**Background**
Laboratories and coating plants run large turbomolecular pumps whose three-phase induction motors need a low voltage at a high frequency. They need an electronic drive, a frequency converter, that makes this supply from single-phase mains. It stands on a bench or is bolted into a 19-inch rack, and runs for months. We plan 800 a year.

**Goals**
- Feed the motor with 3 x 42 V, at 605 Hz or, for a second pump type, 355 Hz: up to 11.5 A during a run-up of about 8 minutes, then 8 A without end.
- Work on 110 to 240 V, 50/60 Hz, from an earthed 16 A outlet, with the pump circuit isolated from the mains.
- Start and stop at the front or by a remote contact. Show run-up progress, normal running and faults.
- Stay below 40 dB(A) at 1 m.
- Let the user change the mains fuse from outside. A technician sets the mains voltage inside with hand tools.
- Let a later, stronger version get more cooling in the same case.

**Constraints**
- Rack: 3U, four M6 screws on 465 x 57.15 mm, opening 445 x 132 mm. The front screws alone must carry the unit.
- At most 360 mm behind the rack face, without plugs and loose cable, and 50 mm in front of it.
- At most 28 kg, with grips for carrying.
- Pump cable: ten-contact plug to DIN 41618.
- Room air, 0 to 45 °C; protection IP20.
- Jolts of 5 g in transport, upright in its packing.
- The maker is a sheet-metal and electrical assembly shop. It winds coils on bobbins only, and moulds or casting dies are out at this volume.

---

**What the motor asks of the supply**

The motor needs voltage in proportion to frequency, so both must rise together during run-up. I set the voltage on a DC link and let the inverter set only the frequency. In six-step operation the fundamental between two phases is 0.78 of the link voltage, so 56 V gives 43.7 V, enough for 42 V after the drops. Pulse-width modulation from a fixed link would make smoother current, but it switches many times per cycle. Six-step switches each transistor on and off once.

A half-controlled thyristor bridge sets the link voltage. A 2 mH choke and a 10,000 µF capacitor smooth it. With a 68 V winding and mains 10 % high, the peak is 68 x 1.414 x 1.1 = 106 V, so the capacitor is a 125 V type.

**Isolation, and the weight it brings**

Rectifying the mains directly and chopping it at high frequency would save kilograms, but it adds a second fast power stage at about 340 V. The mass limit leaves room for a mains transformer, which isolates the pump and adapts to the mains by taps. A toroid is ruled out because the shop winds on bobbins only.

The core is an EI stack with a 58 x 60 mm centre leg. With 240 turns on 240 V, 50 Hz, the flux density is 240 / (4.44 x 50 x 240 x 0.00348) = 1.3 T. The power winding has two strands of 2.12 mm wire, and 17.5 A / 7.1 mm² = 2.5 A/mm². The bobbin has two chambers, so mains and low-voltage windings lie side by side with a wall between them.

**Fitting the transformer under 3U**

Between floor and cover there are 125 mm. Standing up, the core would be at least 145 mm tall, so it lies flat. The bobbin then hangs 29 mm below the core, and the core needs supports. Four posts would put 12.5 kg on four spots of a 1.5 mm floor. Two hat-section rails, 32 mm high and 266 mm long, spread the load from the connector wall to the front lip and leave 3 mm between bobbin and floor. Above the bobbin 5 mm remain.

Seen from behind, the transformer takes the left rear and the choke sits in front of it. The capacitor stands in the middle, with the inverter board to its right and the control board in front of it. The heat sinks stand along the right side. The mains input's wiring stays in the left rear corner, where the cord enters.

**Cooling without noise**

A fan would shrink the sinks but adds noise near people, so the air moves by convection. It enters through 108 floor slots and leaves through 348 in the cover, each 3 x 25 mm. I estimate 80 W of loss and 3 litres a second, which warms the air by 80 / (1.2 x 1005 x 0.003) = 22 K.

Both sinks use one extruded section, 120 mm wide, with upright fins. Six transistors at about 1 W each sit on one, and the 20 W bridge on the other. At 80 °C a thermostat on the bridge sink lowers the current limit during run-up; a cut-out at 100 °C stops the drive.

For the later version, the right wall has a 110 mm opening behind a screwed plate. Between the wall's thread collars and the fins 26 mm are free, enough for a fan of 120 x 25 mm.

**A case folded from few blanks**

At 800 a year a turret punch and press brake suit steel of 1.5 mm. The floor, sides, connector wall and front lip are one folded blank. This asks for one bend radius, holes clear of bends and tapped collars for threads. The cover is top and rear in one. A notch open at the bottom lets it lift straight off over the connectors, and no wire is fixed to it. Bridges lanced in wall, floor and rails take cable ties.

**From the rack screws to the case**

The ears are 3 mm aluminium beside the front panel, clamped under the handles. A tapped collar in the flange would give an M4 handle screw 2.9 mm of thread. A 6 mm steel bar behind each front flange gives 6 mm, and also takes two panel studs.

Take the whole 25 kg at the transformer's centre, 161 mm behind the rack face: 245 N x 0.161 m = 39.4 N·m. Over 57 mm that is 345 N on each lower rack screw. The ear bends over 15 mm, from the screw to the flat of the case's flange. Half its height carries 5.2 N·m / 99 mm³ = 52 MPa, against a yield of about 190 MPa.

**Bought parts and boards**

Transistors, bridge, choke, capacitor, meter, lamps, buttons, fuse holders, terminals, cord and pump socket are bought. Bobbins come ready moulded. The two boards are etched and wave soldered. No two plugs on a board have the same pitch and number of pins, so none can be swapped. The pump's own plug selects the frequency.

**Order of assembly**

1. Weld the rails on their pegs, press in studs and standoffs, then coat.
2. From below, while the chassis is light, screw on sinks and feet. Fit the rear connectors and the cord.
3. Wire the panel on the bench. Set the corner bars, then fit panel, ears and handles.
4. Fit the boards. Screw the transistors to their sink before soldering them, so that their legs keep no strain.
5. Lay the low looms while the floor is open. Then fit choke, capacitor and transformer.
6. Wire the transformer, set taps and trimmers, and close the case.

**Check against the brief**

- Output voltage: 43.7 V before the inverter's drops, if the link reaches 56 V. The winding gives it 0.9 x 68 = 61.2 V, less the drops of transformer, bridge and choke. These have to be worked out at 11.5 A; above 5.2 V the winding needs more turns. Both frequencies, currents and control loops: to be tested.
- Mains range: met by calculation on the taps for 110 to 120 V and 220 to 240 V. At 110 V, 1.2 kVA in a full run-up is 10.9 A, which is 0.9 A too much for a 10 A holder with 5 x 20 mm fuses. So the holder is a 16 A type for 6.3 x 32 mm fuses. It comes with a 6.3 A slow fuse for 220 to 240 V; whoever sets the taps for 110 or 120 V puts in 12.5 A slow, and the rating label must name both; its print isn't in the model yet. Those taps also need a second link on the strip, to join the two halves in parallel; the model has only the one that joins them in series. Between 120 and 220 V there is no tap. At 200 V the range is missed: the 220 V tap gives 0.9 x 68 x 200 / 220 = 55.6 V even before drops, not 56 V. At 160 V it is missed by more: the 220 V tap gives a link of 0.9 x 68 x 160 / 220 = 44.5 V, not 56 V, and the 120 V tap a peak of 1.414 x 68 x 160 / 120 = 128 V on a 125 V capacitor. Before release, the primary must get more taps for this gap, with a longer tap strip. At 110 V the two halves of the primary share the current, 5.5 A each; in the gap they can't, and at 160 V one half would carry all 7.5 A. So the number of taps, the wire, its room on the bobbin and its heat have to be worked out first, and the model has neither the extra taps nor the longer strip. Isolation: by separate windings; creepage there and at the relay's mains contacts has to be worked out, and the insulation voltage-tested.
- Controls and display: met, with two buttons, remote terminals, meter and four lamps. The meter shows the frequency fed to the pump, so it doesn't show a rotor that coasts.
- Noise: no fan; hum of transformer and choke to be tested.
- Fuse from outside: met. Mains voltage: met, under a cover held by eight screws.
- Later cooling: met, with 26 mm for a 25 mm fan.
- Rack pattern: met, 465 x 57.15 mm. Opening: met with the feet off, 441.8 mm wide over the side plate's screws and 128.3 mm high. On the plate's side only 0.7 mm is left.
- Carried by the front screws: ear met at 52 MPa; the whole joint to be load-tested.
- Depth: met, 317 mm to the end of the cord's bend sleeve. In front: met, 46 mm over the handle caps.
- Mass: met, 25 kg, with two handles.
- Pump plug: met.
- 45 °C: to be tested. In a hot room the thermostat may lengthen the run-up, and the bridge sink may come near its 100 °C cut-out. Its temperature has to be worked out for the run-up and for 8 A without end; if it reaches either switch point, the bridge needs a larger sink. The link capacitor's life over months in this heat is also still to be worked out.
- IP20: met at the vents, 3 mm wide; terminals and other openings to be tested.
- 5 g: rails met at about 19 MPa, under 12.5 x 5 x 9.81 = 613 N, against a yield of at least 140 MPa; the rest to be tested.

There is no mains switch, so the plug is the disconnector and must stay within reach.

design.py (build123d, millimetres) builds the pieces and their assembly, and ends with product, the parts list, where each made piece names the folder of its shop programs. Its other words: bodies: what moves as one, the first standing still; joins: how the copies of a body hold; joints: a tree, each at 0 in the pose drawn; holds_by: the pair that keeps a setting, or hand, or load; order: each copy with the way it comes from, and how far; show: about six seconds of the product at work; comes_out: pulls right out; in_place: wound, tied or threaded where it sits; yearly: how many are made in a year; spec: the ratings, loads, sizes and flows of such a product; turn: leaves its place by turning; harnesses: wires and cables with their ends, holds and runs, cut to length. Part 1 of 2:

FILE: design.py
"""19-inch frequency converter for a turbomolecular pump. The connector wall faces -y, the front panel +y."""
from math import cos, radians, sin

from build123d import *


# Case
W, D, H = 440, 276, 128
FOOT_H, FOOT_D = 8, 20
T, R = 1.5, 1  # sheet and inside bend radius
BEND = R + T
FLOOR, TOP, MID, INSIDE = FOOT_H + T, FOOT_H + H, FOOT_H + H / 2, 2 * T
FLANGE, FRONT_FLANGE, CORNER_GAP = 14, 28, 1
REAR_WALL_H, LIP_H = 66, 16  # the wall carries the looms behind the cover's skirt
COVER_GAP = 0.6  # behind the front panel
CLEAR = {2.5: 2.9, 3: 3.4, 4: 4.5, 6: 7.5}  # clearance holes
CLINCH_HOLE = 8.7  # for M6
COLLAR = {3: 1.3, 4: 1.4}  # height of tapped collars
CSK_D, CSK_HOLE, CSK_RIM, CSK_PROUD = 5.7, 3.5, 0.4, 0.3  # for M3, ISO 7046: the cone ends inside the sheet
FLUSH_D, FLUSH_HOLE = 6.4, 4.2  # wider under the floor, so that no head catches on the rack
SLOT_W, SLOT_L, SLOT_PITCH, ROW_PITCH = 3, 25, 7.25, 36
TOP_VENTS = (0, D / 2, 58, 6)  # middle x and y, slots in a row, rows
NOTCH_W, NOTCH_H, NOTCH_R = 378, 32, 12
LOW_Z = FOOT_H + 8
TOP_SCREWS = [(s * 213.5, y, TOP) for s in (-1, 1) for y in (21, 153, 269)]
REAR_SCREW, EARTH_SCREW = (-197, 0, LOW_Z), (197, 0, LOW_Z)
FEET = [(s * 204, y, FOOT_H) for s in (-1, 1) for y in (20, D - 20)]
PLATE, PLATE_Y, PLATE_Z, PLATE_PITCH = 124, 142, 70, 105
FAN_HOLE = 110  # the later version's fan, 120 x 25, has room between this opening and the fins
PLATE_SCREWS = [(W / 2 + T, PLATE_Y + a * PLATE_PITCH / 2, PLATE_Z + b * PLATE_PITCH / 2) for a in (-1, 1) for b in (-1, 1)]
LABEL_H, LABEL_R, LABEL_T, LABEL_Z = 24, 1, 0.25, 118
RATING_L, RATING_X, TYPE_L, TYPE_X = 118, -108, 74, -4

# Connector wall
PORT_Z = 27
CORD_X, CORD_D, CORD_HOLE, CORD_PITCH, CORD_FLANGE = -174, 8, 10, 21, 2
SLEEVE_R, SLEEVE_DROOP = 80, 25
FUSE_X, FUSE_HOLE, FUSE_FLATS, FUSE_OUT, FUSE_IN = -142, 14.4, 13.2, 16, 26  # two flats keep the holder from turning
SOCKET_X, SOCKET_L, SOCKET_H, SOCKET_OUT, SOCKET_PITCH = -90, 59, 24.5, 17.5, 39
SOCKET_WINDOW, CONTACT_PITCH, SOCKET_SEAT = (30, 14), (5.7, 6.5), 11
WINDOW_X, WINDOW_L, WINDOW_H = -16, 64, 18
POLES, POLE_PITCH, STRIP_OUT, STRIP_H = 6, 6.2, 19, 22
PARTITION = (1.2, 9, 14)  # between the inner tabs, as the relay's poles may carry mains
STRIP_X = WINDOW_X - WINDOW_L / 2 + POLES * POLE_PITCH / 2 + 0.2
BLANK_X, BLANK_L, BLANK_H = 11, 41, 26
BLANK_SCREW = (24.5, T, PORT_Z)
CORD_SCREWS = [(CORD_X + s * CORD_PITCH / 2, T - CORD_FLANGE, PORT_Z) for s in (-1, 1)]
SOCKET_SCREWS = [(SOCKET_X + s * SOCKET_PITCH / 2, T - SOCKET_SEAT, PORT_Z) for s in (-1, 1)]

# Front: ears for four M6 on 465 x 57.15, IEC 60297
RACK_W, PANEL_H, PANEL_T, PANEL_W, SEAM = 482.6, 132.5, 3, 416, 0.7
RACK_PITCH, RACK_SLOT = (465, 57.15), (10.5, 7)
FACE = D + PANEL_T
HANDLE_X, HANDLE_PITCH, HANDLE_POST, HANDLE_OUT, HANDLE_T, HANDLE_GRIP = 213.5, 106, 14, 42, 12, 12
HANDLE_R, HANDLE_INNER_R, HANDLE_BREAK, HANDLE_BORE, HANDLE_SEAT = 2, 7, 0.8, 8, 12  # bore and seat
HANDLE_SCREWS = [(s * HANDLE_X, D, MID + b * HANDLE_PITCH / 2) for s in (-1, 1) for b in (-1, 1)]
# A bar behind each front flange takes the handle screws and two of the panel's studs; two more studs hold the floor's lip
BAR_W, BAR_T, BAR_L, CORNER_X, CORNER_PITCH = 25, 6, 115, 200, 90
BAR_X = W / 2 - BEND - BAR_W / 2
STUD_X, STUD_HOLE = 125, 4.8
CORNER_STUDS = [(s * CORNER_X, FACE, MID + b * CORNER_PITCH / 2) for s in (-1, 1) for b in (-1, 1)]
PANEL_STUDS = [(s * STUD_X, FACE, LOW_Z) for s in (-1, 1)]
LEDGE_L, LEDGE_H, LEDGE_W, LEDGE_UP = 300, 16, 8, 8.5  # under the cover's front edge
LEDGE_STUDS = [(k * STUD_X, FACE, TOP - T - LEDGE_UP) for k in (-1, 0, 1)]
PANEL_SCREW = (0, FACE, LOW_Z)
LAMPS, LAMP_HOLE, LAMP_IN = [(173, FACE, 46 + 23 * k) for k in range(4)], 8.4, 12
METER, METER_CUT, METER_IN, METER_PIVOT, METER_SWING = (-31, FACE, 91), (48, 16), 36, 30, 70
KEYS_Z, KEY_PITCH, KEY_D, KEY_TRAVEL, KEYS_IN = 47, 18, 10, 2.5, 16
KEYS = [(METER[0] + s * KEY_PITCH / 2, FACE, KEYS_Z) for s in (1, -1)]
KEY_SCREW_PITCH = 37
KEY_SCREWS = [(METER[0] + s * KEY_SCREW_PITCH / 2, FACE, KEYS_Z) for s in (-1, 1)]

# Transformer, EI 174 x 60 on two rails
TONGUE, STACK, CORE_X, CORE_Y = 58, 60, -100, 115
LEG = TONGUE / 2
CORE_HOLES = [(a * 2.5 * LEG, b * 2 * LEG) for a in (-1, 1) for b in (-1, 1)]
FORMER, CHAMBER, COIL_R, BORE_W, BORE_H = 2, 40, 3, TONGUE + 0.6, STACK + 1
PRIMARY_BUILD, WRAP_BUILD, POWER_BUILD, CONTROL_BUILD = 24, 1, 21.5, 2.5
RAIL_W, RAIL_H, RAIL_FLANGE, RAIL_TOE, RAIL_NOSE = 24, 32, 15, 5, 40
RAIL_ENDS = (7 - CORE_Y, D - BEND - 0.5 - CORE_Y)  # from just clear of the connector wall's tie bridges to the front lip
RAILS = [(CORE_X + x, CORE_Y, FLOOR) for x, y in CORE_HOLES[::2]]
PEG_D, PEG_H, PEG_HOLE, RAIL_PILOTS = 4, 0.8, 4.2, [(20, -75), (20, 125)]  # half-sheared pegs in the floor place the rails
PEGS = [(x + u, y + v, z) for x, y, z in RAILS for u, v in RAIL_PILOTS]
CORE_Z, CORE_TOP = FLOOR + RAIL_H + STACK / 2, FLOOR + RAIL_H + STACK
TAPS, TAP_PITCH, TAP_PLATE, TAP_BACK = 6, 8, (165, 45, 3), 22
TAP_OUT, TAP_Z = 2 * LEG + TAP_BACK, CORE_TOP + TAP_PLATE[2]
TAP_HOLES = [(s * 2 * TAP_PITCH, 0) for s in (-1, 1)]
TAP_SEAT, TAP_H, TAP_ROWS, CLIP_PITCH, CLIP_Z = 6.4, 13, 8.4, 14, 11  # the tap strip, and the fuse block on the second plate

# Link, heat sinks and boards
CHOKE, CHOKE_PITCH, CHOKE_H = (CORE_X, 230, FLOOR), (70, 58), 72
CAP, CAP_D, CAP_H, CAP_PITCH, CAP_POLES = (35, 85, FLOOR), 51, 105, 68, 22
CAP_POST, CAP_THREAD, RING_T = 7, 9, 0.8  # each post takes two ring terminals under an M5 screw
CAP_POSTS = [(CAP[0], CAP[1] + s * CAP_POLES / 2, FLOOR + CAP_H + CAP_POST) for s in (-1, 1)]  # plus, minus
CHOKE_STUDS = [(CHOKE[0] + a * CHOKE_PITCH[0] / 2, CHOKE[1] + b * CHOKE_PITCH[1] / 2, FOOT_H) for a in (-1, 1) for b in (-1, 1)]
CAP_STUDS = [(CAP[0], CAP[1] + s * CAP_PITCH / 2, FOOT_H) for s in (-1, 1)]
EARTH_STUDS, BOND_STUD = [(-124, 26, FOOT_H), (-104, 26, FOOT_H), (-209, 205, FOOT_H)], (-175, FACE, 100)  # mains, pump, both ends of the panel's bond
SINK_X, INVERTER_Y, BRIDGE_Y = 160, 72, 196
SINK_W, SINK_H, SINK_BASE, FINS, FIN_PITCH, FIN_H, FIN_ROOT, FIN_TIP = 120, 110, 7, 10, 10, 24, 3.4, 1.8
SINK_FEET, SINK_TAP = [(s * (SINK_W - SINK_BASE) / 2, SINK_BASE / 2 + v) for s in (-1, 1) for v in (0, FIN_H)], 10
SINK_SCREWS = [(SINK_X + v, y + u, FOOT_H) for y in (INVERTER_Y, BRIDGE_Y) for u, v in SINK_FEET]
FLOOR_VENTS = [(CORE_X, 120, 12, 4), (75, 200, 18, 2), *[(SINK_X + 20, y, 4, 3) for y in (INVERTER_Y, BRIDGE_Y)]]
STANDOFF_H, BOARD_T, BOARD_HOLE, PIN_PITCH, CLAMP_PITCH = 10, 1.6, 3.2, 2.5, 5.08
BOARD_Z = FOOT_H + STANDOFF_H
BOARD_TOP = BOARD_Z + BOARD_T
PHASES = [-40, 0, 40]
SWITCHES = [c + s * FIN_PITCH for c in PHASES for s in (-1, 1)]
PAD_T, LEG_PITCH, LEG_BACK, LEG_HOLE, SWITCH_HOLE_UP = 0.3, 5.45, 2.4, 1.5, 24  # TO-247
SWITCH_Z = BOARD_TOP + SWITCH_HOLE_UP - FLOOR
BRIDGE_X, BRIDGE_Z, BRIDGE_PITCH, THERMOSTATS = 20, 70, 50, [(-30, 70), (-30, 95)]  # off the middle, so that the bridge's loom leaves the trimmers free
INVERTER_SIZE, CONTROL_SIZE = (120, 80), (160, 128)
LEG_Y = INVERTER_SIZE[1] / 2 + 0.5 - PAD_T - LEG_BACK
INVERTER_HOLES = [(c - 15, 3) for c in PHASES] + [(-55, -35), (55, -35)]
CONTROL_HOLES = [(u, v) for u in (-75, 0, 75) for v in (-59, 59)]
INVERTER_PLUGS = {"link": (0, -32), "sense": (31, -20), **{f"gate{k}": (c - LEG_PITCH, 15) for k, c in enumerate(PHASES)}, **{f"out{k}": (c + 3, 3) for k, c in enumerate(PHASES)}}
RELAY_PLUG = (-60, -57)
CONTROL_PLUGS = {"rear": (-31, -58, 6), "supply": (-13, -58, 3), "drive": (46, -58, 16),
                 "keys": (-61, 58, 4), "meter": (-47, 58, 2), "lamps": (-26, 58, 8), "heat": (16, 58, 5), "bridge": (40, 58, 7)}

# Tie points: bridges lanced in connector wall, floor and rail, adhesive mounts on the panel, holes in the fuse plate
TIE_L, TIE_W, TIE_H, TIE_LOW, TIE_HIGH, TIE_PITCH = 20, 4, 3.5, 48, 66, 62  # signals lie low on the wall, the motor's phases high
WALL_TIES = {"cord": (-154, TIE_LOW), "mains": (-122, TIE_HIGH), "pump": (-54, TIE_LOW), "remote": (-24, TIE_LOW),
             **{f"motor{k}": (-54 + k * TIE_PITCH, TIE_HIGH) for k in range(3)}}
FLOOR_TIES, RAIL_TIES, RAIL_TIE_UP = [(4, 55), (4, 100)], (-55, -15), 18
MOUNT_W, MOUNT_H = 12.5, 3.5
PANEL_TIES = {"meter": (10, 68, 0), "winding": (55, 100, 0), "heat": (102, 70, 90),
              "upper": (146, 78, 90), "lower": (128, 46, 0), "lamps": (74, 46, 0)}  # x, z, slope of the loom
FUSE_PLATE_L, TIE_HOLE, TIE_SPAN = 200, 4, 10  # the plate reaches out towards the bridge; the control board still tilts out past it
LOOM_TIES, EDGE_TIES, LEAD_TIE, END_TIE, TIE_INSET = (-62, -110), (-38, -95), 32, 27, 6.5

# Which way a part's own z looks
UP, DOWN, REAR, FRONT, RIGHT = Rot(0, 0, 0), Rot(180, 0, 0), Rot(90, 0, 0), Rot(-90, 0, 0), Rot(0, 90, 0)
ABOVE, BELOW, BEHIND, AHEAD, LEFT, OUTSIDE = [0, 0, 1], [0, 0, -1], [0, -1, 0], [0, 1, 0], [-1, 0, 0], [1, 0, 0]
ON, UNDER = (Align.CENTER, Align.CENTER, Align.MIN), (Align.CENTER, Align.CENTER, Align.MAX)
CUT = Mode.SUBTRACT
INVERTER_AT = Location((SINK_X - 0.5 - INVERTER_SIZE[1] / 2, INVERTER_Y, BOARD_Z), (0, 0, -90))
CONTROL_AT = Pos(78, 198, BOARD_Z)
STANDOFFS = [(*tuple((board * Pos(p)).position)[:2], FOOT_H) for board, holes in ((INVERTER_AT, INVERTER_HOLES), (CONTROL_AT, CONTROL_HOLES)) for p in holes]


def seats(points, facing, out=0):
    return [Pos(p) * facing * Pos(0, 0, out) for p in points]


# Holes of the chassis, each on the outside of its sheet
TAPPED = {3: seats(TOP_SCREWS, UP, -T) + seats(PLATE_SCREWS, RIGHT, -T) + seats([REAR_SCREW], REAR, -T) + seats(CORD_SCREWS, REAR, -CORD_FLANGE)
          + seats(SOCKET_SCREWS, REAR, -SOCKET_SEAT) + seats([PANEL_SCREW], FRONT, -PANEL_T),
          4: seats(FEET, DOWN) + seats([EARTH_SCREW], REAR, -T)}
PIERCED = {4: seats(CHOKE_STUDS + CAP_STUDS + EARTH_STUDS, DOWN), 4.2: seats(STANDOFFS, DOWN),
           STUD_HOLE: seats(CORNER_STUDS + PANEL_STUDS, FRONT, -PANEL_T),
           CORD_HOLE: seats([(CORD_X, T, PORT_Z)], REAR), FAN_HOLE: seats([(W / 2, PLATE_Y, PLATE_Z)], RIGHT)}
# Tie points, each on the face that its loom lies on, with x along the loom
CHASSIS_TIES = {**{name: Pos(x, INSIDE, z) * FRONT for name, (x, z) in WALL_TIES.items()},
                **{f"floor{k}": Pos(x, y, FLOOR) * Rot(0, 0, 90) for k, (x, y) in enumerate(FLOOR_TIES)}}
WEB_TIES = [Pos(RAIL_W / 2, y, RAIL_TIE_UP) * RIGHT * Rot(0, 0, 90) for y in RAIL_TIES]
MOUNTS = {name: Pos(x, D, z) * REAR * Rot(0, 0, slope) for name, (x, z, slope) in PANEL_TIES.items()}
WINDOWS = [((SOCKET_X, T, PORT_Z), SOCKET_WINDOW), ((WINDOW_X, T, PORT_Z), (WINDOW_L, WINDOW_H))]


def band(width, height):
    """Section of a sheet folded round a rectangle."""
    with BuildSketch() as section:
        RectangleRounded(width, height, BEND)
        RectangleRounded(width - 2 * T, height - 2 * T, R, mode=CUT)
    return section.sketch


def vents(x, y, count, rows):
    with BuildSketch() as field:
        with Locations((x, y)), GridLocations(SLOT_PITCH, ROW_PITCH, count, rows):
            Rectangle(SLOT_W, SLOT_L)
    return field.sketch


def countersink(d, hole):
    with BuildPart() as tool:
        Cone(hole / 2, d / 2, (d - hole) / 2, align=UNDER)
        Cylinder(hole / 2, T, align=UNDER)
    return tool.part


def hump():
    """Outside of a tie bridge; its underside is the same shape, one thickness lower."""
    with BuildPart() as form:
        with BuildSketch(Plane.XZ):
            Trapezoid(TIE_L, TIE_H, 45, align=(Align.CENTER, Align.MIN))
        extrude(amount=TIE_W / 2, both=True)
    return form.part


COUNTERSINK, FLUSH, HUMP = countersink(CSK_D, CSK_HOLE), countersink(FLUSH_D, FLUSH_HOLE), hump()


# ---------------------------------------------------------------- made pieces
def make_chassis():
    """Floor, side walls with their flanges, connector wall and front lip, folded from one blank."""
    high, deep = H - T, D - T
    across, plan, along = band(W, high), band(W, deep), band(deep, 2 * H)
    fields = [vents(*field) for field in FLOOR_VENTS]
    with BuildPart() as chassis:
        with BuildSketch(Plane(origin=(0, D - BEND, FOOT_H + high / 2), x_dir=(1, 0, 0), z_dir=(0, -1, 0))):
            add(across)
            with Locations((0, high / 2)):
                Rectangle(W - 2 * FLANGE, 2 * BEND, mode=CUT)
        extrude(amount=deep - 2 * BEND)
        with BuildSketch(Plane(origin=(0, T + deep / 2, FOOT_H + BEND))):
            add(plan)
            for side, flange in ((-1, FLANGE), (1, FRONT_FLANGE)):
                with Locations((0, side * deep / 2)):
                    Rectangle(W - 2 * flange, 2 * BEND, mode=CUT)
        extrude(amount=high - 2 * BEND)
        for side, flange, height in ((-1, FLANGE, REAR_WALL_H), (1, FRONT_FLANGE, LIP_H)):
            with BuildSketch(Plane(origin=(0, T + deep / 2, FOOT_H + H), x_dir=(0, 1, 0), z_dir=(1, 0, 0))):
                add(along)
                with Locations((side * deep / 2, height / 2 - H)):
                    Rectangle(4 * BEND, height, mode=Mode.INTERSECT)
            extrude(amount=W / 2 - flange - CORNER_GAP, both=True)
        for d, places in TAPPED.items():
            with Locations(places):
                Cylinder((d + T) / 2, T + COLLAR[d], align=UNDER)
                Cylinder(d / 2, T + COLLAR[d], align=UNDER, mode=CUT)
        for d, places in PIERCED.items():
            with Locations(places):
                Cylinder(d / 2, T, align=UNDER, mode=CUT)
        with Locations(seats(HANDLE_SCREWS, FRONT)):
            Hole(CLEAR[4] / 2, T)
        with Locations(seats(SINK_SCREWS, DOWN)):
            add(FLUSH, mode=CUT)
        with Locations(PEGS):
            Cylinder(PEG_D / 2, PEG_H, align=ON)
        with Locations(seats(PEGS, UP, -T)):
            Cylinder(PEG_D / 2, PEG_H, align=ON, mode=CUT)
        with Locations(*CHASSIS_TIES.values()):
            add(HUMP)
            with Locations((0, 0, -T)):
                add(HUMP, mode=CUT)
        for middle, size in WINDOWS:
            with Locations(Pos(middle) * REAR):
                Box(*size, T, align=UNDER, mode=CUT)
        with BuildSketch(Plane.XZ), Locations((FUSE_X, PORT_Z)):
            Circle(FUSE_HOLE / 2)
            Rectangle(FUSE_FLATS, FUSE_HOLE, mode=Mode.INTERSECT)
        extrude(amount=-INSIDE, mode=CUT)
        with Locations(Pos(BLANK_SCREW) * REAR):
            add(COUNTERSINK, mode=CUT)
        with BuildSketch(Plane.XY.offset(FOOT_H)):
            add(fields)
        extrude(amount=T, mode=CUT)
    return chassis.part


def make_cover():
    """Slotted top and rear skirt; the notch passes over the connectors."""
    section, field = band(2 * D, 2 * H), vents(*TOP_VENTS)
    with BuildPart() as cover:
        with BuildSketch(Plane(origin=(0, D, FOOT_H), x_dir=(0, 1, 0), z_dir=(1, 0, 0))):
            add(section)
            with Locations((-COVER_GAP, 0)):
                Rectangle(D, H, align=(Align.MAX, Align.MIN), mode=Mode.INTERSECT)
        extrude(amount=W / 2, both=True)
        with BuildSketch(Plane.XZ):
            with Locations((0, FOOT_H)):
                RectangleRounded(NOTCH_W, 2 * NOTCH_H, NOTCH_R)
            with Locations(EARTH_SCREW[::2]):
                Circle(CLEAR[4] / 2)
        extrude(amount=-T, mode=CUT)
        with BuildSketch(Plane.XY.offset(TOP)):
            add(field)
        extrude(amount=-T, mode=CUT)
        with Locations(seats(TOP_SCREWS, UP) + seats([REAR_SCREW], REAR)):
            add(COUNTERSINK, mode=CUT)
    return cover.part


def make_side_plate():
    with BuildPart() as plate:
        Box(PLATE, PLATE, T, align=UNDER)
        with GridLocations(PLATE_PITCH, PLATE_PITCH, 2, 2):
            add(COUNTERSINK, mode=CUT)
    return plate.part


def make_window_blank():
    """Closes the part of the terminal window that the strip leaves free."""
    with BuildPart() as blank:
        Box(BLANK_L, BLANK_H, T, align=UNDER)
        with Locations((BLANK_SCREW[0] - BLANK_X, 0)):
            Cylinder((3 + T) / 2, T + COLLAR[3], align=UNDER)
            Cylinder(1.5, T + COLLAR[3], align=UNDER, mode=CUT)
    return blank.part


def make_rail():
    """Hat section under the transformer, spot welded to the floor from wall to wall; its ends slope down under the connectors and keys."""
    outer, inner = RAIL_W / 2, RAIL_W / 2 - T
    with BuildPart() as rail:
        with BuildSketch(Plane.XZ.offset(-RAIL_ENDS[0])) as section:
            half = [(outer + RAIL_FLANGE, 0), (outer + RAIL_FLANGE, T), (outer, T), (outer, RAIL_H), (0, RAIL_H), (0, RAIL_H - T), (inner, RAIL_H - T), (inner, 0)]
            Polygon(*half, align=None)
            for corner, radius in ((half[2], R), (half[3], BEND), (half[6], R), (half[7], BEND)):
                fillet(section.vertices().sort_by_distance(corner)[0], radius)
            mirror(about=Plane.YZ)
        extrude(amount=RAIL_ENDS[0] - RAIL_ENDS[1])
        with BuildSketch(Plane.YZ):
            for end, inward in zip(RAIL_ENDS, (RAIL_NOSE, -RAIL_NOSE)):
                Polygon((end, RAIL_TOE), (end + inward, RAIL_H - BEND), (end + inward, RAIL_H), (end, RAIL_H), align=None)
        extrude(amount=RAIL_W, dir=(1, 0, 0), both=True, mode=CUT)
        with Locations([(0, y, RAIL_H) for x, y in CORE_HOLES[:2]]):
            Hole(CLINCH_HOLE / 2, T)
        with Locations(RAIL_PILOTS):
            Hole(PEG_HOLE / 2, T)
        with Locations(WEB_TIES):
            add(HUMP)
            with Locations((0, 0, -T)):
                add(HUMP, mode=CUT)
    return rail.part


BAR_TAPS = [(HANDLE_X - BAR_X, s * HANDLE_PITCH / 2) for s in (-1, 1)]
BAR_HOLES = [(CORNER_X - BAR_X, s * CORNER_PITCH / 2) for s in (-1, 1)]


def make_corner_bar():
    """Clamps the front flange against ear and panel, and so leads a knock on the handle into both."""
    with BuildPart() as bar:
        Box(BAR_W, BAR_L, BAR_T, align=ON)
        for d, points in ((4, BAR_TAPS), (STUD_HOLE, BAR_HOLES)):
            with Locations(points):
                Hole(d / 2)
    return bar.part


def make_ledge():
    """Angle behind the front panel; the cover's front edge lies on it."""
    section = band(2 * LEDGE_H, 2 * LEDGE_W)
    with BuildPart() as ledge:
        with BuildSketch(Plane.YZ), Locations((LEDGE_UP - LEDGE_H, LEDGE_W)):
            add(section)
            Rectangle(LEDGE_H, LEDGE_W, align=(Align.MIN, Align.MAX), mode=Mode.INTERSECT)
        extrude(amount=LEDGE_L / 2, both=True)
        with GridLocations(STUD_X, 0, len(LEDGE_STUDS), 1):
            Hole(STUD_HOLE / 2)
    return ledge.part


# Holes of the front panel by diameter, as x and height above its middle
PANEL_HOLES = {d: [(x, z - MID) for x, y, z in points] for d, points in ((4, CORNER_STUDS + PANEL_STUDS + LEDGE_STUDS + [BOND_STUD]), (CLEAR[3], KEY_SCREWS + [PANEL_SCREW]), (LAMP_HOLE, LAMPS), (KEY_D + 1, KEYS))}
METER_WINDOW = (METER[0], METER[2] - MID), (METER_CUT[0] + 0.6, METER_CUT[1] + 0.6)


def make_front_panel():
    with BuildPart() as panel:
        with BuildSketch():
            Rectangle(PANEL_W, PANEL_H)
            for d, points in PANEL_HOLES.items():
                with Locations(points):
                    Circle(d / 2, mode=CUT)
            with Locations(METER_WINDOW[0]):
                Rectangle(*METER_WINDOW[1], mode=CUT)
        extrude(amount=PANEL_T)
    return panel.part


EAR_W = (RACK_W - PANEL_W) / 2 - SEAM
EAR_X = RACK_W / 2 - EAR_W / 2


def make_rack_ear():
    with BuildPart() as ear:
        with BuildSketch():
            Rectangle(EAR_W, PANEL_H)
            with Locations((RACK_PITCH[0] / 2 - EAR_X, 0)), GridLocations(0, RACK_PITCH[1], 1, 2):
                SlotOverall(*RACK_SLOT, mode=CUT)
            with Locations((HANDLE_X - EAR_X, 0)), GridLocations(0, HANDLE_PITCH, 1, 2):
                Circle(CLEAR[4] / 2, mode=CUT)
        extrude(amount=PANEL_T)
    return ear.part


def make_handle():
    """Its feet stand on y = 0; the screws lie deep in the posts."""
    with BuildPart() as handle:
        with BuildSketch() as outline:
            Rectangle(HANDLE_PITCH + HANDLE_POST, HANDLE_OUT, align=(Align.CENTER, Align.MIN))
            fillet(outline.vertices().group_by(Axis.Y)[-1], HANDLE_R)
            RectangleRounded(HANDLE_PITCH - HANDLE_POST, 2 * (HANDLE_OUT - HANDLE_GRIP), HANDLE_INNER_R, mode=CUT)
        extrude(amount=HANDLE_T / 2, both=True)
        rims = [e for f in handle.faces().filter_by(Axis.Z) for e in f.edges() if e.center().Y > 0.1]
        chamfer(rims, HANDLE_BREAK)
        with Locations(seats([(s * HANDLE_PITCH / 2, HANDLE_OUT, 0) for s in (-1, 1)], FRONT)):
            CounterBoreHole(CLEAR[4] / 2, HANDLE_BORE / 2, HANDLE_OUT - HANDLE_SEAT)
    return handle.part


def make_label(length):
    with BuildPart() as label:
        with BuildSketch():
            RectangleRounded(length, LABEL_H, LABEL_R)
        extrude(amount=LABEL_T)
    return label.part


def make_rating_label():
    return make_label(RATING_L)


def make_type_label():
    return make_label(TYPE_L)


def make_core():
    with BuildPart() as core:
        with BuildSketch():
            Rectangle(6 * LEG, 5 * LEG)
            with GridLocations(3 * LEG, 0, 2, 1):
                Rectangle(LEG, 3 * LEG, mode=CUT)
            with Locations(CORE_HOLES):
                Circle(CLEAR[6] / 2, mode=CUT)
        extrude(amount=STACK / 2, both=True)
    return core.part


def make_winding(start, build):
    """The room that a winding fills, from start above the bobbin's tube."""
    with BuildPart() as winding:
        with BuildSketch():
            for layer, mode in ((start + build, Mode.ADD), (start, CUT)):
                RectangleRounded(BORE_W + 2 * (FORMER + layer), BORE_H + 2 * (FORMER + layer), COIL_R + layer, mode=mode)
        extrude(amount=CHAMBER / 2, both=True)
    return winding.part


def make_primary_winding():
    return make_winding(0, PRIMARY_BUILD)


def make_primary_wrap():
    """Covers the mains winding under the cover's slots."""
    return make_winding(PRIMARY_BUILD, WRAP_BUILD)


def make_power_winding():
    return make_winding(0, POWER_BUILD)


def make_control_winding():
    return make_winding(POWER_BUILD, CONTROL_BUILD)


PLATE_EDGE, PLATE_END = (TAP_BACK - TAP_PLATE[1]) / 2, TAP_PLATE[0] / 2 - FUSE_PLATE_L  # the edges that overhang the core
TAP_PLATE_HOLES = {CLEAR[6]: [(x, TAP_BACK) for x, y in CORE_HOLES[::2]], CLEAR[2.5]: TAP_HOLES}
# A tie passes through a pair of holes, or through one hole and round the edge
FUSE_PLATE_HOLES = {**TAP_PLATE_HOLES, TIE_HOLE: [*[(x, s * TIE_SPAN / 2) for x in LOOM_TIES for s in (-1, 1)], *[(LEAD_TIE + s * TIE_SPAN / 2, 0) for s in (-1, 1)],
                                                  *[(x, PLATE_EDGE + TIE_INSET) for x in EDGE_TIES], (PLATE_END + TIE_INSET, END_TIE)]}


def make_plate(length, holes):
    with BuildPart() as plate:
        with BuildSketch():
            with Locations((TAP_PLATE[0] / 2, PLATE_EDGE)):
                Rectangle(length, TAP_PLATE[1], align=(Align.MAX, Align.MIN))
            for d, points in holes.items():
                with Locations(points):
                    Circle(d / 2, mode=CUT)
        extrude(amount=-TAP_PLATE[2])
    return plate.part


def make_tap_plate():
    return make_plate(TAP_PLATE[0], TAP_PLATE_HOLES)


def make_fuse_plate():
    """Carries the fuse block and the looms that leave the transformer."""
    return make_plate(FUSE_PLATE_L, FUSE_PLATE_HOLES)


SINK_RIB = [(SINK_W / 2, 0), (SINK_W / 2, SINK_BASE + FIN_H), (SINK_W / 2 - SINK_BASE, SINK_BASE + FIN_H), (SINK_W / 2 - SINK_BASE, SINK_BASE)]
SINK_SECTION = [(-x, y) for x, y in SINK_RIB[::-1]] + SINK_RIB + [
    (((FINS - 1) / 2 - k) * FIN_PITCH + side * thick / 2, SINK_BASE + high)
    for k in range(FINS) for side, thick, high in ((1, FIN_ROOT, 0), (1, FIN_TIP, FIN_H), (-1, FIN_TIP, FIN_H), (-1, FIN_ROOT, 0))]
INVERTER_TAPS = [(x, SWITCH_Z, 3) for x in SWITCHES]  # place on the face, thread
BRIDGE_TAPS = [(BRIDGE_X, BRIDGE_Z + s * BRIDGE_PITCH / 2, 4) for s in (-1, 1)] + [(x, z, 4) for x, z in THERMOSTATS]


def make_sink(taps):
    """Extruded comb, fins upright, with a rib at each end for the floor screws; its flat face lies on y = 0."""
    with BuildPart() as sink:
        with BuildSketch():
            Polygon(*SINK_SECTION, align=None)
        extrude(amount=SINK_H)
        with Locations(seats(SINK_FEET, DOWN)):
            CounterSinkHole(1.5, FLUSH_HOLE / 2, SINK_TAP, 90)
        for x, z, d in taps:
            with Locations(Pos(x, 0, z) * REAR):
                Hole(d / 2, SINK_BASE)
    return sink.part


def make_inverter_sink():
    return make_sink(INVERTER_TAPS)


def make_bridge_sink():
    return make_sink(BRIDGE_TAPS)


def make_board(size, holes):
    with BuildPart() as board:
        with BuildSketch():
            Rectangle(*size)
            for d, points in holes.items():
                with Locations(points):
                    Circle(d / 2, mode=CUT)
        extrude(amount=BOARD_T)
    return board.part


def make_inverter_board():
    return make_board(INVERTER_SIZE, {BOARD_HOLE: INVERTER_HOLES, LEG_HOLE: [(x + k * LEG_PITCH, LEG_Y) for x in SWITCHES for k in (-1, 0, 1)]})


def make_control_board():
    return make_board(CONTROL_SIZE, {BOARD_HOLE: CONTROL_HOLES})


# ---------------------------------------------------------------- bought parts
def make_ring(outside, bore, height, align=ON):
    with BuildPart() as ring:
        Cylinder(outside / 2, height, align=align)
        Cylinder(bore / 2, height, align=align, mode=CUT)
    return ring.part


def make_nut(d, flats, height, insert=0):
    with BuildPart() as nut:
        with BuildSketch():
            RegularPolygon(flats / 2, 6, major_radius=False)
        extrude(amount=height)
        Cylinder(flats / 2 - 0.2, height + insert, align=ON)
        Hole(d / 2)
    return nut.part


def make_clinch_nut():
    with BuildPart() as nut:
        Cylinder(5.5, 4, align=ON)
        Cylinder(CLINCH_HOLE / 2, 0.9, align=UNDER)
        Hole(3)
    return nut.part


def make_stud(length):
    with BuildPart() as stud:
        Cylinder(2, length, align=ON)
    return stud.part


def make_screw(d, length, head, height, slotted=False):
    with BuildPart() as screw:
        if height:
            Cylinder(head / 2, height, align=ON)
            fillet(screw.edges().sort_by(Axis.Z)[-1], height / 2)
        else:
            Cylinder(head / 2, CSK_RIM, align=UNDER)
            with Locations((0, 0, -CSK_RIM)):
                Cone(d / 2, head / 2, (head - d) / 2, align=UNDER)
        Cylinder(d / 2, length, align=UNDER)
        with Locations((0, 0, height)), PolarLocations(0, 1 if slotted else 2, angular_range=180):
            Box(head if slotted else d, d / 5, d / 2, mode=CUT)
    return screw.part


def make_cap_screw(d, length, head, key):
    with BuildPart() as screw:
        Cylinder(head / 2, d, align=ON)
        Cylinder(d / 2, length, align=UNDER)
        with BuildSketch(Plane.XY.offset(d)):
            RegularPolygon(key / 2, 6, major_radius=False)
        extrude(amount=-d / 2, mode=CUT)
    return screw.part


FOOT_SEAT = 2.8


def make_foot():
    with BuildPart() as foot:
        Cone(FOOT_D / 2, FOOT_D / 2 - 1.5, FOOT_H, align=ON)
        fillet(foot.edges().sort_by(Axis.Z)[-1], 1)
        with Locations((0, 0, FOOT_H)):
            CounterBoreHole(2.15, 4.5, FOOT_H - FOOT_SEAT)
    return foot.part


def make_handle_cap():
    with BuildPart() as cap:
        Cylinder(HANDLE_BORE / 2 + 0.8, 0.8, align=ON)
        Cylinder(HANDLE_BORE / 2 - 0.2, 5, align=UNDER)
        with Locations((0, 0, -2), (0, 0, -4)):
            Cylinder(HANDLE_BORE / 2 + 0.2, 0.8)
    return cap.part


def make_cord_clamp():
    with BuildPart() as clamp:
        with BuildSketch():
            Ellipse(CORD_PITCH / 2 + 3.5, 8)
            with GridLocations(CORD_PITCH, 0, 2, 1):
                Circle(CLEAR[3] / 2, mode=CUT)
        extrude(amount=CORD_FLANGE)
        Cylinder(7, 6, align=ON)
        Hole(CORD_HOLE / 2 - 0.1)
    return clamp.part


def make_cord_sleeve():
    with BuildPart() as sleeve:
        Cylinder(CORD_HOLE / 2 - 0.1, 12)
        Hole(CORD_D / 2)
        with BuildSketch(Plane.XY.offset(6)):
            Circle(6)
            Circle(CORD_D / 2, mode=CUT)
        revolve(axis=Axis((0, -SLEEVE_R, 6), (1, 0, 0)), revolution_arc=SLEEVE_DROOP)
    return sleeve.part


def make_mains_plug():
    """CEE 7/7, the cord leaves along +z"""
    with BuildPart() as plug:
        Cylinder(18.4, 17.5, align=ON)
        with BuildSketch(Plane.XY.offset(17.5)):
            Circle(19.75)
        with BuildSketch(Plane.XY.offset(40)):
            Circle(10)
        loft()
        Cylinder(6, 62, align=ON)
        with GridLocations(0, 36.4, 1, 2):
            Box(9, 6, 17.5, align=ON, mode=CUT)
    return plug.part


def make_plug_pins():
    with BuildPart() as pins:
        with GridLocations(19, 0, 2, 1):
            Cylinder(2.4, 19, align=UNDER)
        fillet(pins.edges().group_by(Axis.Z)[0], 1.7)
    return pins.part


def make_fuse_holder():
    with BuildPart() as holder:
        Cylinder(9, FUSE_OUT, align=ON)
        with BuildSketch():
            Circle(7)
            Rectangle(FUSE_FLATS - 0.4, 14, mode=Mode.INTERSECT)
        extrude(amount=-FUSE_IN)
        with Locations((0, 0, -FUSE_IN)), GridLocations(7, 0, 2, 1):
            Box(0.5, 4.8, 6, align=UNDER)
        with Locations((0, 0, FUSE_OUT)):
            CounterBoreHole(3.25, 5.5, 10, depth=36)
    return holder.part


def make_fuse_cap():
    with BuildPart() as cap:
        Cylinder(8, 2.5, align=ON)
        chamfer(cap.edges().sort_by(Axis.Z)[-1], 0.6)
        Cylinder(5.5, 9, align=UNDER)
        with Locations((0, 0, 2.5)):
            Box(8, 1.2, 3, mode=CUT)
        with Locations((0, 0, -4)):
            Cylinder(3.15, 5, align=UNDER, mode=CUT)
    return cap.part


def make_fuse(d, length):
    """5 x 20 or 6.3 x 32, IEC 60127."""
    with BuildPart() as fuse:
        Cylinder(d / 2, length, align=UNDER)
    return fuse.part


def make_socket_hood():
    """Two cut corners key the plug; the two lugs carry the latch."""
    with BuildPart() as hood:
        with BuildSketch() as outline:
            Rectangle(SOCKET_L, SOCKET_H)
            chamfer(outline.vertices().group_by(Axis.X)[0], 4, 7)
            fillet(outline.vertices(), 1.5)
        extrude(amount=SOCKET_OUT)
        offset(amount=-1.4, openings=hood.faces().sort_by(Axis.Z)[-1])
        with Locations((SOCKET_L / 2 + 2, 0, 2)), GridLocations(0, 13, 1, 2):
            Box(4, 3, 11, align=ON)
        Box(*SOCKET_WINDOW, 4, mode=CUT)
        with GridLocations(SOCKET_PITCH, 0, 2, 1):
            Hole(CLEAR[3] / 2)
    return hood.part


def make_socket_insert():
    """Ten blade contacts in two rows, DIN 41618."""
    with BuildPart() as insert:
        with Locations((0, 0, 1.4)):
            Box(SOCKET_PITCH + 9, 15, SOCKET_SEAT - 1.4, align=ON)
            Box(31, 15, 14, align=ON)
            Box(SOCKET_WINDOW[0] - 1, SOCKET_WINDOW[1] - 1, 6, align=UNDER)
        with GridLocations(SOCKET_PITCH, 0, 2, 1):
            Hole(CLEAR[3] / 2)
        with GridLocations(*CONTACT_PITCH, 5, 2):
            Box(3, 0.8, 11, align=UNDER)
            with Locations((0, 0, 6)):
                Box(3.6, 1.8, 10, align=ON, mode=CUT)
    return insert.part


def make_socket_latch():
    with BuildPart() as latch:
        with Locations((SOCKET_L / 2 + 0.4, 0, 3)):
            Box(0.8, 10, SOCKET_OUT - 1, align=ON)
        with BuildSketch(Plane.XY.offset(SOCKET_OUT + 2)):
            with Locations((SOCKET_L / 2 + 3, 0)):
                Circle(5)
                Rectangle(3, 10, align=(Align.MAX, Align.CENTER))
            with Locations((SOCKET_L / 2, 0)):
                Rectangle(10, 10, align=(Align.MIN, Align.CENTER), mode=Mode.INTERSECT)
        extrude(amount=-0.8)
    return latch.part


def make_remote_strip():
    """Feed-through blocks: wires enter from above, and barbs hold the neck in the window."""
    neck, high, grip = WINDOW_H / 2 - 0.2, STRIP_H / 2, T + 0.2
    with BuildPart() as strip:
        with BuildSketch(Plane.YZ):
            Polygon((-high, 0), (-neck, 0), (-neck, -grip), (-neck - 0.8, -grip), (-neck + 1, -7), (neck - 1, -7), (neck + 0.8, -grip), (neck, -grip), (neck, 0), (high, 0),
                    (high, STRIP_OUT - 7), (high - 6, STRIP_OUT - 2), (-high, STRIP_OUT - 2), align=None)
        extrude(amount=POLES * POLE_PITCH / 2, both=True)
        with GridLocations(POLE_PITCH, 0, POLES, 1):
            Cylinder(2.7, STRIP_OUT, align=ON)
            Box(3, 0.8, 12, align=UNDER)
            with Locations((0, 0, STRIP_OUT)):
                Hole(1.8, 2)
                Box(0.7, 3.4, 6, mode=CUT)
            with Locations((0, high, 7)):
                Box(4, 12, 5, mode=CUT)
            with Locations((0, 4 - high, STRIP_OUT - 2)):
                Box(4.4, 4, 6, mode=CUT)
        with Locations((0, 0, STRIP_OUT / 2 + 1)), GridLocations(POLE_PITCH, STRIP_H, POLES - 1, 2):
            Box(0.5, 2, STRIP_OUT, mode=CUT)
        with GridLocations(POLE_PITCH, 0, POLES - 1, 1):
            Box(*PARTITION, align=UNDER)
    return strip.part


def make_lamp_bezel():
    with BuildPart() as bezel:
        Cone(5, 4.4, 1.5, align=ON)
        Cylinder(4, LAMP_IN, align=UNDER)
        with Locations((0, 0, 1.5)):
            Hole(2.5, 3.5)
        with Locations((0, 0, -LAMP_IN)), GridLocations(0, 3, 1, 2):
            Cylinder(0.4, 3, align=UNDER)
    return bezel.part


def make_lamp_lens():
    with BuildPart() as lens:
        with Locations((0, 0, -2)):
            Cylinder(2.5, 5.5, align=ON)
        fillet(lens.edges().sort_by(Axis.Z)[-1], 2)
    return lens.part


def make_key_switch():
    with BuildPart() as switch:
        Box(KEY_SCREW_PITCH + 7, 8, 5, align=UNDER)
        Box(KEY_PITCH + 13, 13, KEYS_IN, align=UNDER)
        with Locations((0, 0, -KEYS_IN)), GridLocations(KEY_PITCH, 4, 2, 2):
            Box(2, 0.5, 4, align=UNDER)
        with GridLocations(KEY_PITCH, 0, 2, 1):
            Hole(KEY_D / 2 + 0.1, 5 + KEY_TRAVEL)
        with GridLocations(KEY_SCREW_PITCH, 0, 2, 1):
            Hole(1.5)
    return switch.part


def make_key():
    with BuildPart() as key:
        with Locations((0, 0, -PANEL_T - 5)):
            Cylinder(KEY_D / 2, PANEL_T + 12, align=ON)
        fillet(key.edges().sort_by(Axis.Z)[-1], 1)
    return key.part


def make_meter_case():
    """Edgewise moving-coil meter."""
    with BuildPart() as case:
        Box(METER_CUT[0] + 6, METER_CUT[1] + 4, 4, align=ON)
        Box(*METER_CUT, METER_IN, align=UNDER)
        with Locations((0, 0, -METER_IN)), GridLocations(20, 0, 2, 1):
            Box(3, 0.6, 5, align=UNDER)
        with Locations((0, 0, 2 - METER_IN)):
            Box(METER_CUT[0] - 4, METER_CUT[1] - 4, METER_IN + 2, align=ON, mode=CUT)
    return case.part


def make_meter_window():
    with BuildPart() as window:
        with Locations((0, 0, 4)):
            Box(METER_CUT[0] - 4, METER_CUT[1] - 4, 1, align=UNDER)
    return window.part

def make_meter_scale():
    """A tick at each tenth of full speed. The movement's axis is z."""
    with BuildPart() as scale:
        with BuildSketch(Plane.XY.offset(-6)):
            Circle(METER_PIVOT + 1)
            with Locations((0, -4)):
                Rectangle(METER_CUT[0] - 4, 40, align=(Align.CENTER, Align.MIN), mode=Mode.INTERSECT)
            Circle(1.05, mode=CUT)
        extrude(amount=10.5)
        with PolarLocations(METER_PIVOT + 1, 11, 90 - METER_SWING / 2, METER_SWING, endpoint=True):
            Box(0.6, 0.5, 5, mode=CUT)
    return scale.part


def make_meter_pointer():
    with BuildPart() as pointer:
        with Locations((0, 0, 5.1)):
            Cylinder(1, 11, align=UNDER)
            Box(0.8, METER_PIVOT + 2.2, 0.5, align=(Align.CENTER, Align.MIN, Align.MAX))
            with Locations((0, METER_PIVOT + 1.9)):
                Box(0.8, 0.6, 8, align=UNDER)
    return pointer.part


def make_meter_clamp():
    with BuildPart() as clamp:
        Box(METER_CUT[0] + 6, METER_CUT[1] + 6, 6, align=UNDER)
        Box(*METER_CUT, 6, align=UNDER, mode=CUT)
    return clamp.part


def make_bobbin():
    """Two chambers, with lead-out slots in the end cheeks."""
    cheek = 2 * (FORMER + PRIMARY_BUILD) + 4
    with BuildPart() as bobbin:
        with BuildSketch():
            RectangleRounded(BORE_W + 2 * FORMER, BORE_H + 2 * FORMER, COIL_R)
        extrude(amount=CHAMBER + FORMER, both=True)
        with BuildSketch(*[Plane.XY.offset(k * (CHAMBER + FORMER)) for k in (-1, 0, 1)]):
            RectangleRounded(BORE_W + cheek, BORE_H + cheek, 15)
        extrude(amount=FORMER / 2, both=True)
        Box(BORE_W, BORE_H, 3 * CHAMBER, mode=CUT)
        with Locations([(0, BORE_H / 2 + 5, s * (CHAMBER + FORMER)) for s in (-1, 1)]), GridLocations(TAP_PITCH, 0, TAPS, 1):
            Box(4, cheek, FORMER, align=(Align.CENTER, Align.MIN, Align.CENTER), mode=CUT)
    return bobbin.part


def make_tap_strip():
    with BuildPart() as strip:
        Box(TAPS * TAP_PITCH - 3, 5, 2.5, align=ON)
        with GridLocations(TAP_PITCH, 0, TAPS, 1):
            Box(TAP_PITCH - 1, 16.5, TAP_SEAT, align=ON)
            with GridLocations(0, TAP_ROWS, 1, 2):
                Cylinder(3, TAP_H, align=ON)
                with Locations((0, 0, TAP_H)):
                    Hole(2.2, 4)
            with Locations(Pos(0, 0, 3.4) * REAR):
                Cylinder(1.4, 17, mode=CUT)
        with Locations(TAP_HOLES):
            Hole(1.35)
    return strip.part


def make_tap_cover():
    """Its pegs push into the screw wells of the end poles."""
    with BuildPart() as cover:
        with Locations((0, 0, 1)):
            Box(TAPS * TAP_PITCH + 3, 22, 7, align=UNDER)
        Box(TAPS * TAP_PITCH + 1, 20, 6, align=UNDER, mode=CUT)
        with GridLocations((TAPS - 1) * TAP_PITCH, TAP_ROWS, 2, 2):
            Cylinder(2.2, 3, align=UNDER)
    return cover.part


def make_fuse_block():
    """Two pairs of clips for 5 x 20 fuses, with a tag at each clip."""
    with BuildPart() as block:
        Box(40, 26, TAP_SEAT, align=ON)
        with GridLocations(CLIP_PITCH, 15, 2, 2):
            Box(6.2, 5, CLIP_Z + 2, align=ON)
            with Locations(Pos(0, 0, CLIP_Z) * REAR):
                Cylinder(2.6, 5, mode=CUT)
        with GridLocations(CLIP_PITCH, 24, 2, 2):
            Box(2.8, 0.5, CLIP_Z, align=ON)
        with Locations(TAP_HOLES):
            Hole(1.35)
    return block.part


def make_winding_cutout():
    with BuildPart() as cutout:
        Box(24, 8, 4, align=ON)
        fillet(cutout.edges().filter_by(Axis.X).group_by(Axis.Z)[-1], 1.5)
    return cutout.part


def make_choke():
    with BuildPart() as choke:
        with BuildSketch():
            Rectangle(84, 70)
            with GridLocations(*CHOKE_PITCH, 2, 2):
                Circle(CLEAR[4] / 2, mode=CUT)
        extrude(amount=T)
        Box(84, 43, CHOKE_H, align=ON)
        with Locations((0, 0, 16)), GridLocations(42, 0, 2, 1):
            Box(14, 43, 42, align=ON, mode=CUT)
    return choke.part


def make_choke_coil():
    with BuildPart() as coil:
        with BuildSketch(Plane.XY.offset(16)):
            RectangleRounded(54, 69, 12)
            Rectangle(28, 43, mode=CUT)
        extrude(amount=42)
        with Locations((0, 28, 58)), GridLocations(20, 0, 2, 1):  # the tabs stand clear of the fuse plate
            Box(6.3, 0.8, 8, align=ON)
    return coil.part


def make_capacitor():
    with BuildPart() as can:
        Cylinder(CAP_D / 2, CAP_H, align=ON)
        fillet(can.edges().sort_by(Axis.Z)[-1], 2)
        with Locations((0, 0, CAP_H)), GridLocations(0, CAP_POLES, 1, 2):
            Cylinder(5, CAP_POST, align=ON)
            with Locations((0, 0, CAP_POST)):
                Hole(2.5, CAP_THREAD)
    return can.part


def make_capacitor_clamp():
    with BuildPart() as clamp:
        with BuildSketch():
            SlotCenterToCenter(CAP_PITCH, 12, rotation=90)
            with GridLocations(0, CAP_PITCH, 1, 2):
                Circle(CLEAR[4] / 2, mode=CUT)
        extrude(amount=T)
        Cylinder(CAP_D / 2 + 1, 20, align=ON)
        with Locations((CAP_D / 2 + 5, 0, 13)):
            Box(10, 5, 14)
        Hole(CAP_D / 2)
    return clamp.part


def make_transistor():
    """TO-247: its back lies on z = 0, the legs point to -y."""
    with BuildPart() as transistor:
        with Locations((0, -4.5)):
            Box(15.9, 21, 5, align=ON)
        with Locations((0, -15, LEG_BACK)), GridLocations(LEG_PITCH, 0, 3, 1):
            Box(1.2, SWITCH_HOLE_UP - 15 + BOARD_T + 1, 0.6, align=(Align.CENTER, Align.MAX, Align.CENTER))
        Hole(1.8)
    return transistor.part


def make_thermal_pad():
    with BuildPart() as pad:
        with Locations((0, -4.5)):
            Box(19, 25, PAD_T, align=ON)
        Hole(1.6)
    return pad.part


BRIDGE_TABS = [(x, y) for x in (-10, 10) for y in (-12, 0, 12)]


def make_bridge():
    with BuildPart() as bridge:
        Box(32, BRIDGE_PITCH + 13, 5, align=ON)
        Box(32, BRIDGE_PITCH - 13, 14, align=ON)
        with Locations(BRIDGE_TABS):
            Box(0.8, 6.3, 22, align=ON)
        with GridLocations(0, BRIDGE_PITCH, 1, 2):
            Hole(CLEAR[4] / 2)
    return bridge.part


def make_thermostat():
    with BuildPart() as thermostat:
        with BuildSketch():
            RegularPolygon(8.5, 6, major_radius=False)
        extrude(amount=4)
        Cylinder(7.5, 12, align=ON)
        Cylinder(2, 6, align=UNDER)
        with GridLocations(9, 0, 2, 1):
            Box(0.6, 4.8, 18, align=ON)
    return thermostat.part


def make_ring_terminal():
    with BuildPart() as terminal:
        Cylinder(4.25, 0.8, align=ON)
        Box(9, 3.4, 0.8, align=(Align.MIN, Align.CENTER, Align.MIN))
        with Locations(Pos(12, 0, 2) * RIGHT):
            Cylinder(2, 10)
        Hole(2.15)
    return terminal.part


def make_tie_mount():
    """The tie passes under the saddle, along y."""
    with BuildPart() as mount:
        Box(MOUNT_W, MOUNT_W, 1.2, align=ON)
        Box(7, TIE_W, MOUNT_H, align=ON)
        with Locations((0, 0, 1.2)):
            Box(3.2, TIE_W, 1.3, align=ON, mode=CUT)
    return mount.part


# ---------------------------------------------------------------- assembly
CORE_AT = Pos(CORE_X, CORE_Y, CORE_Z)
COIL_Z = CORE_TOP - BORE_H / 2  # the bobbin hangs on the tongue
COIL_AT, COIL_STEP = Pos(CORE_X, CORE_Y, COIL_Z) * REAR, (CHAMBER + FORMER) / 2
CUTOUT_AT = Pos(CORE_X, CORE_Y + COIL_STEP, CORE_TOP + FORMER + POWER_BUILD + CONTROL_BUILD)
CORE_BOLTS = [(CORE_X + x, CORE_Y + y, TAP_Z) for x, y in CORE_HOLES]
TAP_AT, BLOCK_AT = (Pos(CORE_X, CORE_Y, TAP_Z) * Rot(0, 0, turn) * Pos(0, -TAP_OUT) for turn in (0, 180))
INVERTER_SINK_AT, BRIDGE_SINK_AT = (Location((SINK_X, y, FLOOR), (0, 0, -90)) for y in (INVERTER_Y, BRIDGE_Y))
SWITCHES_AT = [INVERTER_SINK_AT * Pos(x, 0, z) * REAR for x, z, d in INVERTER_TAPS]
BRIDGE_AT = BRIDGE_SINK_AT * Pos(BRIDGE_X, 0, BRIDGE_Z) * REAR
THERMOSTAT_AT, SINK_CUTOUT_AT = (BRIDGE_SINK_AT * Pos(x, 0, z) * REAR for x, z in THERMOSTATS)
CORD_AT, FUSE_AT, SOCKET_AT, STRIP_AT = seats([(x, T, PORT_Z) for x in (CORD_X, FUSE_X, SOCKET_X, STRIP_X)], REAR)
METER_AT, KEYS_AT, PIVOT = Pos(METER) * FRONT, Pos(METER[0], D, KEYS_Z) * FRONT, (METER[0], FACE - METER_PIVOT, METER[2])
EARTHS_AT = seats(EARTH_STUDS, Rot(0, 0, 90), T) + seats([BOND_STUD], REAR * Rot(0, 0, -90), PANEL_T)
PLUG_AT = Pos(230, -150, 19.75) * Rot(0, -90, 90)

if __name__ == "__main__":
    ear, handle, rail, foot, cap, key = make_rack_ear(), make_handle(), make_rail(), make_foot(), make_handle_cap(), make_key()
    bezel, lens, transistor, pad, bar = make_lamp_bezel(), make_lamp_lens(), make_transistor(), make_thermal_pad(), make_corner_bar()
    stud, long_stud, fuse, thermostat = make_stud(12), make_stud(16), make_fuse(5.2, 20), make_thermostat()
    cross_m3, slot_m3, sink_screw = make_screw(3, 6, 5.5, 0), make_screw(3, 6, 5.5, 0, slotted=True), make_screw(3, 10, 5.5, 0)
    pan_m3x6, pan_m3x8, pan_m3x12 = (make_screw(3, length, 5.6, 2.4) for length in (6, 8, 12))
    pan_m4x8, pan_m4x12 = (make_screw(4, length, 8, 3.1) for length in (8, 12))
    spring_m3, spring_m4, spring_m6 = make_ring(6.2, 3.1, 0.8), make_ring(7.6, 4.1, 0.9), make_ring(11.8, 6.1, 1.6)
    cord_screw, socket_screw = (make_screw(3, length, 5.6, 1.8, slotted=True) for length in (6, 16))
    tap_screw, tap_nut, nut, lamp_nut = make_screw(2.5, 14, 5, 2.1), make_nut(2.5, 5, 2, insert=0.75), make_nut(4, 7, 3.2), make_nut(8, 10, 2)
    handle_screw, lock_nut = make_cap_screw(4, 25, 7, 3), make_nut(4, 7, 3.2, insert=1.8)
    core_bolt, core_washer, core_nut = make_cap_screw(6, 75, 10, 5), make_ring(12, 6.4, 1.6), make_clinch_nut()
    standoff, lock_washer, terminal = make_ring(4.2, 3, STANDOFF_H), make_ring(8, 4.3, 0.8), make_ring_terminal()
    mount, post_screw, spring_m5 = make_tie_mount(), make_screw(5, 10, 9.5, 3.7), make_ring(9.2, 5.1, 1.2)
    assembly = Compound(children=[
        Pos() * make_chassis(),  # Chassis-1
        Pos() * make_cover(),  # Cover-1
        *[at * cross_m3 for at in seats(TOP_SCREWS, UP, CSK_PROUD) + seats([REAR_SCREW], REAR, CSK_PROUD)],  # Cover screw
        Pos(EARTH_SCREW) * REAR * lock_washer,  # Lock washer-1
        Pos(EARTH_SCREW) * REAR * Pos(0, 0, 0.8) * pan_m4x8,  # Earth screw-1
        Pos(W / 2 + T, PLATE_Y, PLATE_Z) * RIGHT * make_side_plate(),  # Side plate-1
        *[at * slot_m3 for at in seats(PLATE_SCREWS, RIGHT, CSK_PROUD) + seats([BLANK_SCREW], REAR, CSK_PROUD)],  # Plate screw
        Pos(RATING_X, 0, LABEL_Z) * REAR * make_rating_label(),  # Rating label-1
        Pos(TYPE_X, 0, LABEL_Z) * REAR * make_type_label(),  # Type label-1
        *[at * foot for at in seats(FEET, DOWN)],  # Foot
        *[at * pan_m4x8 for at in seats(FEET, DOWN, FOOT_SEAT)],  # Foot screw
        CORD_AT * make_cord_clamp(),  # Cord clamp-1
        CORD_AT * make_cord_sleeve(),  # Cord sleeve-1
        *[at * cord_screw for at in seats(CORD_SCREWS, REAR)],  # Cord screw
        PLUG_AT * make_mains_plug(),  # Mains plug-1
        PLUG_AT * make_plug_pins(),  # Plug pins-1
        FUSE_AT * make_fuse_holder(),  # Fuse holder-1
        FUSE_AT * Pos(0, 0, -T - 3) * make_nut(14, 18, 3),  # Fuse holder nut-1
        FUSE_AT * Pos(0, 0, FUSE_OUT) * make_fuse_cap(),  # Fuse cap-1
        FUSE_AT * Pos(0, 0, FUSE_OUT - 4) * make_fuse(6.3, 32),  # Fuse-1
        SOCKET_AT * make_socket_hood(),  # Socket hood-1
        SOCKET_AT * make_socket_insert(),  # Socket insert-1
        SOCKET_AT * make_socket_latch(),  # Socket latch-1
        *[at * socket_screw for at in seats(SOCKET_SCREWS, REAR)],  # Socket screw
        STRIP_AT * make_remote_strip(),  # Remote strip-1
        Pos(BLANK_X, INSIDE, PORT_Z) * REAR * make_window_blank(),  # Window blank-1
        Pos(0, FACE, MID) * REAR * make_front_panel(),  # Front panel-1
        *[at * stud for at in seats(PANEL_STUDS + LEDGE_STUDS + [BOND_STUD], REAR)],  # Panel stud
        *[at * long_stud for at in seats(CORNER_STUDS, REAR)],  # Corner stud
